Operators of 1U rack servers need a removable front cover, a bezel, for each server. It hides the drives and rack screws, keeps fingers off the drive latches and lets the server's own fans breathe. A technician removes and refits it from the cold aisle, often by feel, with the server running. If it is pulled with only one side released, it must come away unbroken. It must not latch upside down. The range's look is a gloss black band across the front with a blue line along it, and a plain place for a model badge.

It fits two steel catch brackets on the server's ears, and its back rests on their feet. Each bracket has a tongue 1.5 mm thick and 39.1 mm wide, its outer face 222 mm from the server's middle. The tongue has a window 12 mm wide under a bar that lies 5.5 to 8 mm above the foot. From 13 mm off its middle it rises in two horns, the upper 15.5 mm high and the lower 12.5 mm. Rack screws (M5 or 10-32, pan heads up to 9.5 × 3.7 mm) sit 465.1 mm apart, at mid-height and 15.9 mm above and below.

| Item | Target or limit |
|---|---|
| Volume | 30,000 a year |
| Cost | 6 euros ex works, tooling spread over three years |
| Outline (EIA-310) | 482.6 × 43.66 mm |
| Reach forward of the brackets' feet | 60 mm |
| Mass | 250 g |
| Air | 17 l/s at 15 Pa loss or less |
| Openings | stop a 6 mm ball |
| Offered up off-centre | 3 mm either way |
| Push on | 40 N or less |
| Release, each end | one finger, 15 N or less, no tools |
| Straight pull held | 50 N |
| Abuse | 100 N thumb on a release, 100 N palm on the band |
| Badge | 55 × 11 mm |
| Flame class | UL 94 V-0 |
| Life | 5 years, 500 removals |

---

**What the brief loads and limits**

The 50 N pull is 25 N at each bracket. The air must pass a front of 482 × 43.4 mm, much of which the look wants to cover. The hardest demand is a contradiction: the latches must hold 50 N, yet let go unbroken when only one is released.

**1. A moulded shell, not sheet metal**

The front and four walls come to about 50,000 mm² after the air holes. In 0.8 mm steel that is 50,000 × 0.8 × 0.00785 = 314 g, over the 250 g limit. Aluminium 1 mm thick would weigh about 135 g, but its guides, pivot seats and ribs would all be added pieces, against the cost aim. One injection moulding in PC-ABS V0 includes them, and 30,000 a year pays for the tool.

The shell is 20 mm deep at its ends and 37 mm in the middle. Walls are 2 mm and the face 2.5 mm. Eight cross ribs and seven diagonals, 1.5 mm thick, stiffen the long walls and resist twist. They are 0.6 of the face, to limit sink marks.

**2. Air through a honeycomb, with the black band lifted off it**

Hexagonal cells 4.5 mm across flats stop the 6 mm ball. At 5.65 × 6.2 mm per cell the pattern is 0.866 × 4.5² / (5.65 × 6.2) = 50% open, with webs of 1.7 mm or more between whole cells.

A band flat on the face would be the cheaper trim. It would leave about 2,000 mm² of open cells: 17 l/s then runs at over 8 m/s, a dynamic pressure of about 40 Pa against a limit of 15. So a bridge carries the band clear of the face. Nearly all the open cells then work, about 5,900 mm² at 2.9 m/s, or 5 Pa dynamic.

The bridge's top continues the line of the sloping ends up to 52 mm above the rim. Its skirts are 3.5 mm deep, which leaves 52 − 3.5 − 37 = 11.5 mm for air under each long edge at the crown. Thirteen pillars of 1.5 × 12 mm stand edge-on to that air. Six stand over cross ribs; the other seven have 3 mm pegs through the face.

**3. A pivoted latch with a steel spring**

A plastic snap arm would save a pin and a spring. Between face and catch it could be about 17 mm long, and with 1.4 mm of overlap and 1.1 mm of clearance it must move 2.5 mm. At 2 mm thick the strain is 1.5 × 2 × 2.5 / 17² = 2.6%, above the 2% I allow. A thinner arm has little force left to hold the bezel, and plastic kept under load for five years relaxes.

So each end has a one-piece button: pad, lever, hook and spring cup. It turns on a 3 × 26 mm steel pin 18.5 mm above the rim, straight in front of the catch's edge. The pad lies inboard and the hook behind the pin, so pressing the pad swings the hook outboard with no link. The middle of the pad is 22 mm from the pin. A stroke of 10.5° moves it 4 mm. The hook overlaps by 1.4 mm, is free at 5.8° and ends 1.1 mm clear.

The spring has 0.8 mm wire, 6.5 mm outside diameter and 6.5 active coils. Its rate is 70,000 × 0.8⁴ / (8 × 5.7³ × 6.5) = 3.0 N/mm. Fitted 4 mm short of its free length it gives 12 N, 11 mm from the pin: about 130 N·mm.

**4. A hook that holds, then lets go**

A square hook would hold until something broke when one end is pulled. Mine has a holding face sloped at 28°. It lets go at 130 / (13 × tan(28° − friction angle) − 1.5 × friction):

- 60 N a hook at a friction of 0.3
- 30 N a hook at 0.15

Both exceed 25 N. With one end free, the far hook is 19 mm from the rim's end and the hand about 463 mm, so 60 × 19 / 463 = 2.5 N frees it.

The lead-in ramp is 27°. Pushing on takes about 2 × 11.9 × tan(33° + 17°) = 28 N, plus rubbing in the guides.

**5. Guides that find the horns by feel**

Each horn enters a slot with a mouth 8.6 mm wide, which accepts (8.6 − 1.5) / 2 = 3.5 mm of offset. The upper slot has the bezel in line within 0.5 mm when it is 10 mm from home; the hook's tip draws level with the bar at 7.6 mm. The slots end 0.5 mm beyond their own horns. Upside down, the 15.5 mm horn meets the 13 mm slot, and the bezel stops 2.5 mm proud with its hooks not engaged.

**6. Gloss and colour without paint**

The fascia is 2 mm ABS V0, gloss black from a polished tool. Eight flat pegs, 4 × 1 mm, hold it to the bridge. The blue line is a separate bar in PC V0, 220 × 2.8 mm. Its hidden foot lies in a bed in the bridge, and the fascia nips it by 0.05 mm. This avoids painting, masking, glue and screws.

**How each piece is made**

- Shell: two-plate mould parted on the rear rim, no slides. All features draw along one direction; outer walls have 1° of draft.
- Bridge: moulded with straight pegs, parted on the skirt's edge.
- Fascia: polished cavity, parted on its back. The pegs are half its thickness, against sink.
- Accent bar: parted between bar and foot, gated on the hidden foot. The bridge has a pocket for the gate's stub.
- Button: the mould opens along the pivot, so the hook is no undercut. One slide forms the pad's face and the spring's cup.
- Return spring: coiled in stainless 301 with closed ends, then stress relieved.
- Bought: two ISO 2338 pins, 3 × 26; four thread-forming flange screws, 3 × 6.

**Order of assembly**

1. Lay the bar in the bridge, add the fascia and heat-stake its pegs.
2. Set the strip on the shell and heat-stake the bridge's pegs from behind.
3. Slide a pin through each button and push a spring into its cup.
4. Put each button in from behind, with its pin in the shell's cradles.
5. Drive two screws per button; their flanges shut the pin in.
6. Try latching, release and return on a gauge.

**Check against the brief**

| Target | Verdict |
|---|---|
| Volume | met: every process suits 30,000 a year |
| Cost | not costed; served by the shell without slides, one-piece buttons, staking and no paint. Pieces, assembly and tooling spread over 90,000 bezels must be priced against the 6 euros before release |
| Outline | met as drawn, 482 × 43.4 mm; the moulding's tolerance must stay within the 0.6 and 0.26 mm left |
| Reach | met, 54 mm |
| Mass | met, 205 g |
| Air loss | to be tested; 5 Pa dynamic in the cells |
| Openings | met; cells 4.5 mm across flats, edge notches 5.2 mm at their widest |
| Off-centre | met, 3.5 mm |
| Upside down | met, stops 2.5 mm proud |
| Push on | to be tested; 28 N before guide friction |
| Release | to be tested; 9 N at the pad's middle at full press, but about 14 N at its outer edge to free the hook, before friction |
| Pull | to be tested; 60 N by sum at a friction of 0.15 |
| One side released | to be tested |
| Thumb, palm | thumb not met on the pad's very corner, the rest to be tested; estimates are about 28 MPa in the button with the thumb on the pad's middle, but 52 MPa in one sharp corner with only 60 N on the pad's very corner, and up to 40 MPa in sharp corners under the palm. At 100 N that sharp corner would see 52 × 100 / 60 = 87 MPa, and PC-ABS yields at about 55. Rounding alone may not cure it: beside the arm the pad bends to 6 × 100 × 10 / (20.2 × 2.6²) = 44 MPa even if its whole length shares the load. The pad and its joint with the arm must be strengthened, and that corner rounded, before the button is released for tooling, and the thumb tested on the pad's corner as well as its middle. The model does not have these changes yet: it still has the unstrengthened pad and joint, and the sharp corner |
| Rack screws | to be tested; nominal gaps are only about 0.2 mm round the outer heads, above and below, and 0.5 mm from the middle head to a fully pressed hook. The screws' play in the ears must be added up, and the scallops widened, right through the 0.8 mm of wall left outside them, or the hook cut back if it exceeds these gaps |
| Badge | met, land 62 × 12.4 mm |
| Flame class | not shown yet: grades must be chosen that are rated V-0 at each piece's thinnest section, such as the 0.8 mm of wall outside the shell's scallops |
| Life | to be tested |

Trade-offs I accept, and points still open:

- Only about 28% of the whole front is open, because the webs take half the honeycomb and the ends are solid.
- The hold depends on friction; a rough or dirty catch raises the release force of a one-sided pull. This is open: by the sum in section 4 the hook locks at a friction of about 0.47, so worn and dirty catches must be measured, and the 28° face changed if they come near that.
- M6 pan heads in the outer rack holes are not cleared.
- The webs beside the edge notches are only 1.1 mm wide, so filling them needs care.
- A palm resting on the strip for long is doubtful for bridge and fascia. Their creep must be worked out before tooling, and their sharp corners rounded or sections thickened if it is too much.
- The fascia's outermost staked heads clear the honeycomb by less than 0.1 mm, so their height needs control.
- The shell's thicker outer corners may show slight sink, and its core has slender steel where diagonal ribs meet the walls.

design.py (build123d, millimetres) builds the pieces and their assembly, and ends with product, the parts list, where each made piece names the folder of its shop programs. Its other words: bodies: what moves as one, the first standing still; joins: how the copies of a body hold; joints: a tree, each at 0 in the pose drawn; stops: copies that meet at the end of a range; springs: their two ends; order: each copy with the way it comes from, and how far; show: about six seconds of the product at work; set: formed after fitting; part_of: the larger machine; yearly: how many are made in a year; spec: the ratings, loads, sizes and flows of such a product; tools: tool points with their payload.

FILE: design.py
"""1U clip-on front bezel. Pieces are drawn with x along the bezel, y up the rack and z out of it."""
from math import atan, cos, degrees, dist, hypot, radians, sin, tan

from build123d import *


# Shell
length, width = 482, 43.4  # within the rack 19 1U panel at the top of the moulding's tolerance
depth, end_depth, slope_run, edge_r, draft = 37, 20, 69, 0.5, 1
wall, face_wall, rib, rib_draft, root_r = 2, 2.5, 1.5, 0.5, 0.3

# Scallops inside the rim clear M5 or 10-32 pan heads (ISO 7045, 9.5 x 3.7) in the outer holes of the rack 19 1U (EIA-310)
rack_holes, scallop, scallop_deep = (465.1, 31.75), (11.5, 10), 4.5

# Honeycomb; places are counted in columns and rows from the middle
cell_af, column, row, columns, rows = 4.5, 5.65, 6.2, 32, 3
cell_depth, blind_depth = 6, 1.3
cell_edge_y, notch_y = 20.1, 21.1  # the outer cells leave a lip that fills, and the notches room for a tapered shut-off
blind_cells = [(31, 2), (31, 0), (31, -2), (30, 2.5), (30, 1.5)]
pierced_at, pierced_d = (31, 0.06), 3.6  # the middle blind cell has a hole in its floor
badge_columns, badge_rows, badge_high = (12.5, 23.5), (1, 3), 0.5  # land for a model badge
recess_at, recess_d, recess_land_d, recess_deep = (151, 11), 16, 23, 0.5  # plain round recess
tie_count, tie_pitch, tie_z, brace_y = 8, 9 * column, 7, 18  # cross ribs, and the diagonal ribs between them

# Button and its window
window_x, window_l, window_w, window_r_out, window_r_in = 212.3, 21.6, 31.6, 5, 2
gap, pad_edge_r = 0.7, 0.5
pad_t, window_land, relief_angle = 2.6, 0.7, 40  # the window is relieved where the pad swings in

# The server's catch bracket, to the maker's own sizes: a steel angle screwed to each ear. The rim seats on its foot. Its tongue stands
# forward in line with the chassis's side, clear of the drive bays; it is 39.1 wide, tapers like the long walls, and has a window 12 wide
# under the bar that the hook holds. From 13 off its middle it rises in two horns, whose outer corners are chamfered 3 to lead in
catch_x, catch_t, catch_z, catch_bar = 222, 1.5, 5.5, 2.5  # the tongue's outer face and thickness; the bar's rear edge and height
upper_horn, lower_horn = 15.5, 12.5  # their heights differ, so that the bezel won't latch upside down
guide_y, guide_z, guide_play, guide_mouth, guide_lead, horn_room = 14.5, 0.5, 0.4, 8.6, 5, 0.5

# Latch; its pivot lies straight in front of the catch's edge
pivot_z, swing, bore_play, seat_play = 18.5, 10.5, 0.2, 0.1
pin_d, pin_l = 3, 26  # ISO 2338
hook_w, overlap, barb, barb_land, hold_angle, ramp_angle, nose_z, nose_t = 10, 1.4, 2, 0.4, 28, 27, 0.4, 1
hub_d, arm_top, arm_t, keel_t, keel_drop, web_t, tail_l = 6, 3.2, 3, 1.5, 7, 3, 16
lip_t, lip_over, lip_stem = 1.6, 3, 1.2
screw_d, screw_l, flange_d, flange_t, head_d, head_t = 3, 6, 9, 0.8, 5.5, 2.4
boss_x, boss_y, boss_d, pilot_d, pilot_deep, stay_t = 218.2, 9.8, 6, 2.4, 6.5, 1.3

# Return spring, in a cup in the latch's tail
wire, spring_d, coils, free_l, fitted_l = 0.8, 6.5, 6.5, 14.5, 10.5
spring_at, cup_d, seat_d, seat_deep = 11, 7.2, 7.6, 0.6

# Strip: bridge, fascia and accent bar
strip_l, strip_top_y, bridge_z, bend_r = 344, 3.3, 52, 20
skirt, fascia_t, fascia_inset, bevel = 3.5, 2, 0.15, 0.8
bridge_land = 1  # the bridge ends blunt, just short of the fascia's ends
bar_l, bar_w, bar_t, bar_y, bar_gap = 220, 2.8, 1.8, -19.9, 0.3
foot_l, foot_w, foot_t, foot_y, foot_nip = 206, 5.4, 1.2, -16.4, 0.05
stub_room = (10, 1.4)  # a pocket on the bed's edge takes the stub of the bar's gate
pegs = [(9 * i, -1 if i % 2 else -1.5) for i in range(-3, 4)]  # in place of these cells
peg_d, peg_head_d, peg_head_t, pillar, pillar_y = 3, 5.5, 1.3, (rib, 12), -8
tab_count, tab_first, tab_pitch, tab_y, tab, tab_head, tab_head_t = 4, 14, 48, -9, (4, 1), (5.5, 3), 0.7  # each side of the middle
fit_along, fit_across = 0.25, 0.1  # play of the trim's pegs and foot

rise = (depth - end_depth) / slope_run
slope = degrees(atan(rise))
crease_x = length / 2 - slope_run


def face_z(x):
    return end_depth + rise * (length / 2 - x)


def half_width(z):
    return width / 2 - z * tan(radians(draft))


def on_grid(places):
    return [(i * column, j * row) for i, j in places]


ties = [(k - (tie_count - 1) / 2) * tie_pitch for k in range(tie_count)]
notches = [(i * column, y) for i in range(-columns, columns + 1, 2) for y in (-notch_y, notch_y)]

# The latch's frame: origin on the pivot, x outboard along the sloping face
latch = Plane(Location((catch_x, 0, pivot_z), (0, slope, 0)))
pad_top = (face_z(catch_x) - pivot_z) * cos(radians(slope))
pad_back, face_back = pad_top - pad_t, pad_top - face_wall * cos(radians(slope))
window_in = latch.to_local_coords(Vector(window_x, 0, face_z(window_x))).X - window_l
cup_floor, boss_z = face_back + seat_deep - fitted_l, pivot_z - pin_d / 2


def envelope(side=0, front=0):
    """The shell's outer form, less a side wall and a front wall."""
    half = [(crease_x, depth - front), (length / 2, end_depth - front), (length / 2, -1)]
    with BuildPart() as form:
        with BuildSketch():
            Rectangle(length - 2 * side, width - 2 * side)
        extrude(amount=depth + 1, taper=draft)
        with BuildSketch(Plane.XZ):
            Polygon(*half[::-1], *[(-x, z) for x, z in half], align=None)
        extrude(amount=width, both=True, mode=Mode.INTERSECT)
        fillet(form.edges().filter_by(lambda e: e.center().Z > 1 and abs(abs(e.center().X) - crease_x) > 1), root_r if side else edge_r)
    return form.part


def window_outline(inset=0):
    with BuildSketch() as outline:
        with Locations((window_in + window_l / 2, 0)):
            Rectangle(window_l - 2 * inset, window_w - 2 * inset)
        fillet(outline.vertices().group_by(Axis.X)[-1], window_r_out - inset)
        fillet(outline.vertices().group_by(Axis.X)[0], window_r_in - inset)
    return outline.sketch


def window(below=0, lean=0):
    """The window's outline drawn back through the face, leaning inboard."""
    with BuildPart() as opening:
        with BuildSketch(latch.offset(pad_top - below)):
            add(window_outline())
        extrude(amount=face_wall + 1, dir=(-sin(radians(lean)), 0, -cos(radians(lean))))
    return opening.part


def guide(horn):
    """A socket on the upper wall for a horn of the catch bracket; the slot's wide mouth draws the bezel into line before the hook arrives."""
    middle, slot = catch_x - catch_t / 2, catch_t / 2 + guide_play
    half = [(guide_mouth / 2, guide_z), (slot + (horn - guide_lead) * tan(radians(rib_draft)), guide_z + guide_lead), (slot, horn + horn_room)]
    with BuildPart() as socket:
        with BuildSketch(Plane.XY.offset(face_z(catch_x))):
            with Locations((middle, guide_y)):
                Rectangle(guide_mouth + 2 * rib, width / 2, align=(Align.CENTER, Align.MIN))
            with Locations((middle, guide_y + rib)):
                Rectangle(guide_mouth, width / 2, align=(Align.CENTER, Align.MIN), mode=Mode.SUBTRACT)
        extrude(amount=guide_z - face_z(catch_x), taper=rib_draft)
        with BuildSketch(Plane.XZ.offset(-guide_y)):
            Polygon(*[(middle + x, z) for x, z in half], *[(middle - x, z) for x, z in half[::-1]], align=None)
        extrude(amount=rib, both=True, mode=Mode.SUBTRACT)
    return socket.part


def latch_seats():
    """What stands behind one end of the face: bosses and cradles for the pivot pin, and the guides."""
    root, stay_x = face_z(boss_x), catch_x + (guide_mouth + rib - catch_t) / 2
    with BuildPart() as seats:
        # A boss, the cradle beside it, and a stay that ties them to the guide; the stay's end keeps the latch in the middle
        with BuildSketch(Plane.XY.offset(root)):
            with Locations((boss_x, boss_y)):
                Circle(boss_d / 2)
                Rectangle(stay_x - boss_x, rib, align=(Align.MIN, Align.CENTER))
            with Locations((stay_x, hook_w / 2 + seat_play)):
                Rectangle(stay_t, guide_y + rib / 2 - hook_w / 2, align=(Align.CENTER, Align.MIN))
        extrude(amount=boss_z - root, taper=rib_draft)
        with BuildSketch(Plane.XZ):
            with Locations((catch_x, pivot_z)):
                Circle((pin_d + seat_play) / 2)
                Rectangle(pin_d + seat_play, pin_d, align=(Align.CENTER, Align.MAX))
        extrude(amount=-guide_y, mode=Mode.SUBTRACT)
        mirror(about=Plane.XZ)
        add([guide(upper_horn), guide(lower_horn).mirror(Plane.XZ)])
        add(envelope(wall / 2, face_wall / 2), mode=Mode.INTERSECT)
    return seats.part


def ribs():
    """Cross ribs tie the long walls together and carry the bridge's pillars; diagonal ribs between them keep the shell from twisting."""
    cross = [(x, width, 90) for x in ties]
    lean = degrees(atan(2 * brace_y / tie_pitch))
    diagonal = [(x + tie_pitch / 2, hypot(tie_pitch, 2 * brace_y), (-1) ** k * lean) for k, x in enumerate(ties[:-1])]
    with BuildPart() as truss:
        for middle, span, angle in cross + diagonal:
            with BuildSketch(Pos(middle, 0, depth - face_wall)):
                Rectangle(span, rib, rotation=angle)
            extrude(amount=tie_z + face_wall - depth, taper=rib_draft)
        add(envelope(wall, face_wall), mode=Mode.INTERSECT)
    return truss.part


def cell(reach=cell_af):
    """One cell, as the drafted pin that forms it, cut off at y = reach."""
    with BuildPart() as pin:
        with BuildSketch():
            RegularPolygon(cell_af / 2, 6, major_radius=False)
            with Locations((0, reach)):
                Rectangle(2 * cell_af, 2 * cell_af, align=(Align.CENTER, Align.MAX), mode=Mode.INTERSECT)
        extrude(amount=cell_depth, taper=draft)
    return Pos(Z=depth) * Rot(Y=180) * pin.part


def make_shell():
    grid = [(i, j / 2) for i in range(-columns, columns + 1) for j in range(-2 * rows, 2 * rows + 1) if (i + j) % 2]
    blind = blind_cells + [(-i, j) for i, j in blind_cells]
    cells = [p for p in on_grid(c for c in grid if c not in blind + pegs) if dist(p, recess_at) > recess_land_d / 2]
    inner = [p for p in cells if abs(p[1]) < cell_edge_y - cell_af / 2]
    (x0, y0), (x1, y1), (x2, y2) = on_grid([*zip(badge_columns, badge_rows), pierced_at])
    whole, outer = cell(), cell(cell_edge_y - rows * row)
    with BuildPart() as shell:
        add(envelope())
        add(envelope(wall, face_wall), mode=Mode.SUBTRACT)
        seats = latch_seats()
        add([seats, seats.mirror(Plane.YZ)])
        # Windows for the buttons, seats for their springs
        with PolarLocations(0, 2):
            add(window(), mode=Mode.SUBTRACT)
            add(window(window_land, relief_angle), mode=Mode.SUBTRACT)
            with Locations(latch.location * Pos(spring_at, 0, face_back + seat_deep)):
                Cone(seat_d / 2 + seat_deep, seat_d / 2, 2 * seat_deep, align=(Align.CENTER, Align.CENTER, Align.MAX), mode=Mode.SUBTRACT)
        # Pilot holes for the latches' screws, scallops for the rack's
        with Locations((0, 0, boss_z)), GridLocations(2 * boss_x, 2 * boss_y, 2, 2):
            Cylinder(pilot_d / 2, 2 * pilot_deep, mode=Mode.SUBTRACT)
        with BuildSketch():
            with GridLocations(*rack_holes, 2, 2):
                SlotOverall(*scallop)
        extrude(amount=scallop_deep, taper=draft, mode=Mode.SUBTRACT)
        # Recess and round holes
        with Locations((*recess_at, depth)):
            Hole(recess_d / 2, recess_deep)
        with Locations(*on_grid(pegs)):
            Hole((peg_d + fit_along) / 2, depth)
        with Locations((x2, y2), (-x2, y2)):
            Hole(pierced_d / 2, depth)
        # Honeycomb: blind cells; outer cells, which end on top of the walls; open cells, and the notches where it runs off the edges
        with BuildPart(mode=Mode.PRIVATE) as dimples:
            with Locations(*on_grid(blind)):
                add(whole)
            add(envelope(0, blind_depth), mode=Mode.SUBTRACT)
        with BuildPart(mode=Mode.PRIVATE) as edge_pins:
            add([Pos(x, y) * Rot(Z=0 if y > 0 else 180) * outer for x, y in cells if (x, y) not in inner])
            add(envelope(0, face_wall + edge_r), mode=Mode.SUBTRACT)
        add([dimples.part, edge_pins.part, *[Pos(p) * whole for p in inner + notches]], mode=Mode.SUBTRACT)
        # Badge land and ribs
        with BuildPart():
            with Locations((x0, y0, depth - face_wall)):
                Box(x1 - x0, y1 - y0, face_wall + badge_high, align=Align.MIN)
            add(ribs())
    return shell.part


def upright(x, z):
    """A point of the hook, given outboard of the catch's face and above the rim, in the latch's frame."""
    return Vector(x, z - pivot_z).rotate(Axis.Z, slope)


def make_button():
    """Pad, lever and hook in one, in the latch's frame; the lever is drafted along the pivot."""
    tail_top = (face_back - tail_l * sin(radians(swing))) / cos(radians(swing))
    in_pad, lip_back, tail_back, cup_x = pad_back + pad_t / 4, face_back - lip_t, cup_floor - wall, 2 * spring_at - tail_l
    lip_x, pad_x = window_in + gap + rib, window_in + window_l - gap
    shank_x, tip_z = barb - overlap, catch_z - overlap * tan(radians(hold_angle))
    nose_x = (tip_z - barb_land - nose_z) * tan(radians(ramp_angle)) - overlap
    with BuildPart() as button:
        with BuildSketch(Plane.XY.offset(pad_top)):
            add(window_outline(gap))
        extrude(amount=-pad_t - 1)
        fillet(button.edges().group_by(Axis.Z)[-1], pad_edge_r)
        with BuildSketch(Plane.XZ):
            with Locations((0, pad_back)):
                Rectangle(4 * window_l, 2 * pad_t, align=(Align.CENTER, Align.MIN))
        extrude(amount=window_w / 2, both=True, taper=rib_draft, mode=Mode.INTERSECT)
        with BuildSketch(Plane.XZ) as lever:
            # Arm from the pad over the hub to the tail, whose outer corner ends the stroke on the back of the face
            Polygon((pad_x - wall, in_pad), (pad_x - wall, arm_top - arm_t), (0, arm_top - arm_t), (cup_x, tail_top - arm_t), (cup_x, cup_floor),
                    upright(shank_x, pivot_z + cup_floor - wall / 2),
                    # Hook: a ramp leads it in; its sloping face draws the rim home, and lets go before a bezel prised from its other end can break it
                    upright(shank_x, tip_z + barb * tan(radians(hold_angle))), upright(-overlap, tip_z), upright(-overlap, tip_z - barb_land),
                    upright(nose_x, nose_z), upright(nose_x + nose_t, nose_z), (cup_x + rib / 2, tail_back),
                    (tail_l, tail_back), (tail_l, tail_top), (cup_x + rib, tail_top), (rib, arm_top), (pad_x + gap, arm_top), (pad_x - gap, in_pad), align=None)
            fillet(lever.vertices().filter_by(lambda v: 0 < v.X < spring_at and v.Y < cup_floor), root_r)
            # Lip: rests on the back of the face and sets the pad flush
            Polygon((window_in - lip_over, lip_back), (lip_x, lip_back), (lip_x, in_pad), (lip_x - lip_stem, in_pad),
                    (lip_x - lip_stem, face_back), (window_in - lip_over, face_back), align=None)
        extrude(amount=hook_w / 2, both=True, taper=rib_draft)
        with BuildSketch(Plane.XZ):
            Circle(hub_d / 2)
        extrude(amount=hook_w / 2, both=True, taper=rib_draft)
        # Keel and web carry a thumb's full force from the pad past the pivot to the tail
        with BuildSketch(Plane.XZ):
            Polygon((lip_x - rib / 2, in_pad), (lip_x - rib / 2, lip_back + lip_t / 4), (pad_x - wall, -keel_drop), (pad_x - 1, -keel_drop), (pad_x - 1, in_pad), align=None)
        extrude(amount=keel_t / 2, both=True)
        with BuildSketch(Plane.XZ):
            Polygon((pad_x - rib, arm_top - 1), (pad_x - rib, -keel_drop), upright(shank_x + 1, catch_z + catch_bar + 1), upright(shank_x + wall, catch_z),
                    (tail_l - 1, tail_back + root_r), (spring_at, tail_top - 1), (0, arm_top - 1), align=None)
        extrude(amount=web_t / 2, both=True)
        # Bore for the pin; cup for the spring, which narrows until it keeps the end coil
        with BuildSketch(Plane.XZ):
            Circle((pin_d + bore_play) / 2)
        extrude(amount=hook_w, both=True, taper=-rib_draft, mode=Mode.SUBTRACT)
        with Locations((spring_at, 0, cup_floor)):
            Cone(spring_d / 2, cup_d / 2, fitted_l, align=(Align.CENTER, Align.CENTER, Align.MIN), mode=Mode.SUBTRACT)
    return button.part


def make_spring():
    """Compression spring, as fitted."""
    with BuildPart() as spring:
        with BuildSketch():
            Circle(spring_d / 2)
            Circle(spring_d / 2 - wire, mode=Mode.SUBTRACT)
        extrude(amount=fitted_l)
    return spring.part


def make_pin():
    with BuildPart() as pin:
        Cylinder(pin_d / 2, pin_l, align=(Align.CENTER, Align.CENTER, Align.MIN))
        chamfer(pin.edges().filter_by(GeomType.CIRCLE), pin_d / 10)
    return pin.part


def make_screw():
    """Thread-forming screw; its flange reaches over the pivot pin and shuts it in the cradle."""
    with BuildPart() as screw:
        for d, height in ((screw_d, -screw_l), (flange_d, flange_t), (head_d, head_t)):
            with BuildSketch():
                Circle(d / 2)
            extrude(amount=height)
        fillet(screw.edges().group_by(Axis.Z)[-1], head_t / 2)
        with Locations((0, 0, head_t)), PolarLocations(0, 2, angular_range=180):
            Box(screw_d, screw_d / 4, head_t, mode=Mode.SUBTRACT)
    return screw.part


def band(low, high):
    """A layer that follows the strip's ramps and crown; heights count from the bridge's top."""
    end, crown = length / 2, crease_x - (bridge_z - depth) / rise
    line = [(-end, end_depth), (-crown, bridge_z), (crown, bridge_z), (end, end_depth)]
    with BuildPart() as layer:
        with BuildSketch(Plane.XZ) as side:
            Polygon(*[(x, z + low) for x, z in line], *[(x, z + high) for x, z in line[::-1]], align=None)
            fillet(side.vertices().filter_by(lambda v: abs(v.X) < crease_x), bend_r)
        extrude(amount=2 * width, both=True)
    return layer.part


def strip_form(low, high, inset=0, short=0):
    """That layer within the strip's outline, whose lower side runs on from the shell's wall."""
    with BuildPart() as form:
        with BuildSketch(Plane.XY.offset(depth)):
            with Locations((0, strip_top_y - inset)):
                Rectangle(strip_l - 2 * (inset + short), strip_top_y + half_width(depth) - 2 * inset, align=(Align.CENTER, Align.MAX))
        extrude(amount=depth, taper=rib_draft)
        add(band(low, high), mode=Mode.INTERSECT)
    return form.part


def tabs(size, low, high):
    """The fascia's row of flat pegs, between two levels of the strip."""
    places = [side * (tab_first + k * tab_pitch) for k in range(tab_count) for side in (-1, 1)]
    with BuildPart() as tab_row:
        with BuildSketch(*[Pos(x, tab_y, min(bridge_z, face_z(abs(x))) + fascia_t) for x in places]):
            SlotOverall(*size)
        extrude(amount=-4 * skirt, taper=rib_draft)
        add(band(low, high), mode=Mode.INTERSECT)
    return tab_row.part


def bridge_hollow():
    """The space behind the deck, which steps down under the bar's bed."""
    with BuildPart() as hollow:
        add(strip_form(-skirt - 1, -wall, wall))
        with Locations((0, foot_y, bridge_z)):
            Box(foot_l + 2 * wall, foot_w + 2 * rib, 2 * (foot_t + rib), mode=Mode.SUBTRACT)
    return hollow.part


def make_bridge(unstaked=0):
    """Carries the fascia clear of the honeycomb, so that air passes under it. unstaked: the pegs' spare length before staking."""
    with BuildPart() as bridge:
        add(strip_form(-skirt, 0, short=bridge_land / rise))
        add(bridge_hollow(), mode=Mode.SUBTRACT)
        # Pillars: one stands on each cross rib of the shell but the outermost two, and those between have a peg that passes through the face
        with BuildPart():
            with BuildSketch(Plane.XY.offset(bridge_z)):
                with Locations(*on_grid(pegs), *[(x, pillar_y) for x in ties[1:-1]]):
                    Rectangle(*pillar)
            extrude(amount=depth - bridge_z, taper=rib_draft)
            with BuildSketch(Plane.XY.offset(bridge_z)):
                with Locations(*on_grid(pegs)):
                    Circle(peg_d / 2 + (bridge_z - depth) * tan(radians(rib_draft)))
            extrude(amount=depth - face_wall - unstaked - bridge_z, taper=rib_draft)
            add(band(-depth, -wall / 2), mode=Mode.INTERSECT)
        if not unstaked:
            with Locations(*[(x, y, depth - face_wall - peg_head_t / 2) for x, y in on_grid(pegs)]):
                Cylinder(peg_head_d / 2, peg_head_t)
        # Bed for the bar's foot with room for its gate's stub, slots for the fascia's pegs
        with Locations((0, foot_y, bridge_z)):
            Box(foot_l + fit_along, foot_w + fit_across, 2 * (foot_t - foot_nip), mode=Mode.SUBTRACT)
            with Locations((0, (foot_w + fit_across) / 2)):
                Box(*stub_room, 2 * (foot_t - foot_nip), mode=Mode.SUBTRACT)
        add(tabs((tab[0] + fit_along, tab[1] + fit_across), -skirt, 1), mode=Mode.SUBTRACT)
    return bridge.part


def make_fascia(unstaked=0):
    """Gloss skin of the strip, bevelled, and notched for the bar; its pegs are half its thickness. unstaked: their spare length before staking."""
    with BuildPart() as fascia:
        add(strip_form(0, fascia_t, fascia_inset))
        front = fascia.faces().filter_by(lambda f: f.normal_at().Z > 0.9)
        chamfer([e for e in front.edges() if sum(e in f.edges() for f in front) == 1], bevel)
        with BuildSketch(Plane.XY.offset(bridge_z + fascia_t)):
            with Locations((0, bar_y + bar_w + bar_gap)):
                Trapezoid(bar_l + 2 * bar_w + bar_gap, 2 * bar_w, 45, align=(Align.CENTER, Align.MAX))
        extrude(amount=-2 * fascia_t, taper=draft, mode=Mode.SUBTRACT)
        add(tabs(tab, -wall - unstaked, fascia_t / 2))
        if not unstaked:
            add(tabs(tab_head, -wall - tab_head_t, -wall))
    return fascia.part


def make_bar():
    """Blue bar in the fascia's notch; the staked fascia nips its foot in the bridge's bed."""
    with BuildPart() as bar:
        with BuildSketch(Plane.XY.offset(bridge_z - foot_t)) as plan:
            with Locations((0, bar_y)):
                Trapezoid(bar_l, bar_w, 45, align=(Align.CENTER, Align.MIN))
            fillet(plan.vertices(), foot_t / 2)
        extrude(amount=foot_t + 2 * bar_t, taper=draft)
        add(band(0, bar_t), mode=Mode.INTERSECT)
        with BuildSketch(Plane.XY.offset(bridge_z)):
            with Locations((0, foot_y)):
                Rectangle(foot_l, foot_w)
        extrude(amount=-foot_t, taper=draft)
    return bar.part


pose = Rot(Z=90)
left, right = pose * Rot(Z=180) * latch.location, pose * latch.location

if __name__ == "__main__":
    button, spring, pin, screw = make_button(), make_spring(), make_pin(), make_screw()
    screw_places = [pose * Pos(x, y, boss_z) * Rot(X=180) for x in (-boss_x, boss_x) for y in (-boss_y, boss_y)]
    assembly = Compound(children=[
        pose * make_shell(),  # Shell-1
        pose * make_bridge(),  # Bridge-1
        pose * make_fascia(),  # Fascia-1
        pose * make_bar(),  # Accent bar-1
        *[place * button for place in (left, right)],  # Button
        *[place * Pos(spring_at, 0, cup_floor) * spring for place in (left, right)],  # Return spring
        *[place * Pos(Y=pin_l / 2) * Rot(X=90) * pin for place in (left, right)],  # Pivot pin
        *[place * screw for place in screw_places],  # Flange screw
    ])

ends = [(1, "left", -1, left), (2, "right", 1, right)]
product = {
    "name": "1U server front bezel",
    "yearly": 30000,
    "part_of": "1U rack server",

    "pieces": {
        "Shell": {"folder": "shell", "material": "PC-ABS V0", "finish": "#55575b plastic"},
        "Bridge": {"folder": "bridge", "material": "PC-ABS V0", "finish": "#55575b plastic", "set": True},
        "Fascia": {"folder": "fascia", "material": "ABS V0", "finish": "#0b0b10 plastic", "set": True},
        "Accent bar": {"folder": "accent_bar", "material": "PC V0", "finish": "#00a8f0 plastic"},
        "Button": {"folder": "button", "material": "PC-ABS V0", "finish": "#55575b plastic"},
        "Return spring": {"folder": "return_spring", "material": "stainless spring steel 301", "finish": "stainless steel"},
        "Pivot pin": {"bought": f"ISO2338 {pin_d}x{pin_l}"},
        "Flange screw": {"bought": f"thread-forming screw for plastics {screw_d} x {screw_l}, flange head {flange_d}", "material": "steel", "finish": "zinc steel",
                         "threads": [{"male": True, "d": screw_d, "pitch": -1.1, "from": [0, 0, 0], "to": [0, 0, -screw_l]}]},
    },
    "bodies": {"frame": ["Shell-1"], "left button": ["Button-1"], "right button": ["Button-2"]},
    "joins": [["Fascia-1", "Bridge-1", "stake"], ["Bridge-1", "Shell-1", "stake"]],
    "joints": [{"name": f"{side} latch", "type": "hinge", "on": "frame", "moves": f"{side} button", "at": place.position, "axis": [way, 0, 0], "range": [0, swing]}
               for _, side, way, place in ends],
    "stops": [{"joint": f"{side} latch", "at": at, "between": [f"Button-{n}", "Shell-1"]} for n, side, _, _ in ends for at in (0, swing)],
    "springs": [{"copy": f"Return spring-{n}", "from": ["frame", (place * Pos(spring_at, 0, cup_floor + fitted_l)).position],
                 "to": [f"{side} button", (place * Pos(spring_at, 0, cup_floor)).position]} for n, side, _, place in ends],
    "order": [
        {"put": ["Shell-1"]},
        {"group": "strip", "steps": [{"put": ["Bridge-1"]}, {"put": ["Accent bar-1"], "from": [0, 0, 1], "travel": 10}, {"put": ["Fascia-1"], "from": [0, 0, 1], "travel": 25}]},
        {"put": ["@strip"], "from": [0, 0, 1], "travel": 20},
        # Pin and spring go into the button; it is put straight in from behind, and two screws shut the pin in
        *[step for n, side, _, place in ends for step in (
            {"group": f"{side} latch", "steps": [{"put": [f"Button-{n}"]}, {"put": [f"Pivot pin-{n}"], "from": [1, 0, 0], "travel": 35},
                                                 {"put": [f"Return spring-{n}"], "from": Plane(place).z_dir, "travel": 15}]},
            {"put": [f"@{side} latch"], "from": [0, 0, -1], "travel": 35})],
        {"put": [f"Flange screw-{n}" for n in range(1, 5)], "from": [0, 0, -1], "travel": 25},
    ],
    "show": [{"move": {"left latch": swing}, "seconds": 1}, {"move": {"left latch": 0}, "seconds": 0.7},
             {"move": {"right latch": swing}, "seconds": 1}, {"move": {"right latch": 0}, "seconds": 0.7},
             {"move": {"left latch": swing, "right latch": swing}, "seconds": 1.5}, {"move": {"left latch": 0, "right latch": 0}, "seconds": 1}],
    "spec": {
        "size": [width, length, bridge_z + fascia_t], "grams": 205, "watts": 0,
        "mates": [["Shell-1", "catch bracket"], ["Button-1", "catch bracket"]],
        "swap": {"pull": [0, 0, 1], "grip": "Shell-1", "release": "left latch", "tools": False},  # the right latch is pressed with it
        "air": {"in": [0, 0, 1], "watts": 300, "rise": 15},  # the server's heat, drawn through by the server's fans
        # Passing loads: a pull of 50 N shared by the two hooks, a thumb's full force on a pad, a palm on the strip
        "loads": [*[{"on": f"Button-{n}", "newtons": 25, "way": [0, 0, -1], "at": place.position - Vector(0, 0, pivot_z - catch_z)} for n, _, _, place in ends],
                  {"on": "Button-2", "newtons": 100, "way": [0, 0, -1], "at": (right * Pos(window_in + window_l / 2, 0, pad_top)).position},
                  {"on": "Fascia-1", "newtons": 100, "way": [0, 0, -1], "at": [-tab_y, 0, bridge_z + fascia_t]}],
    },
}
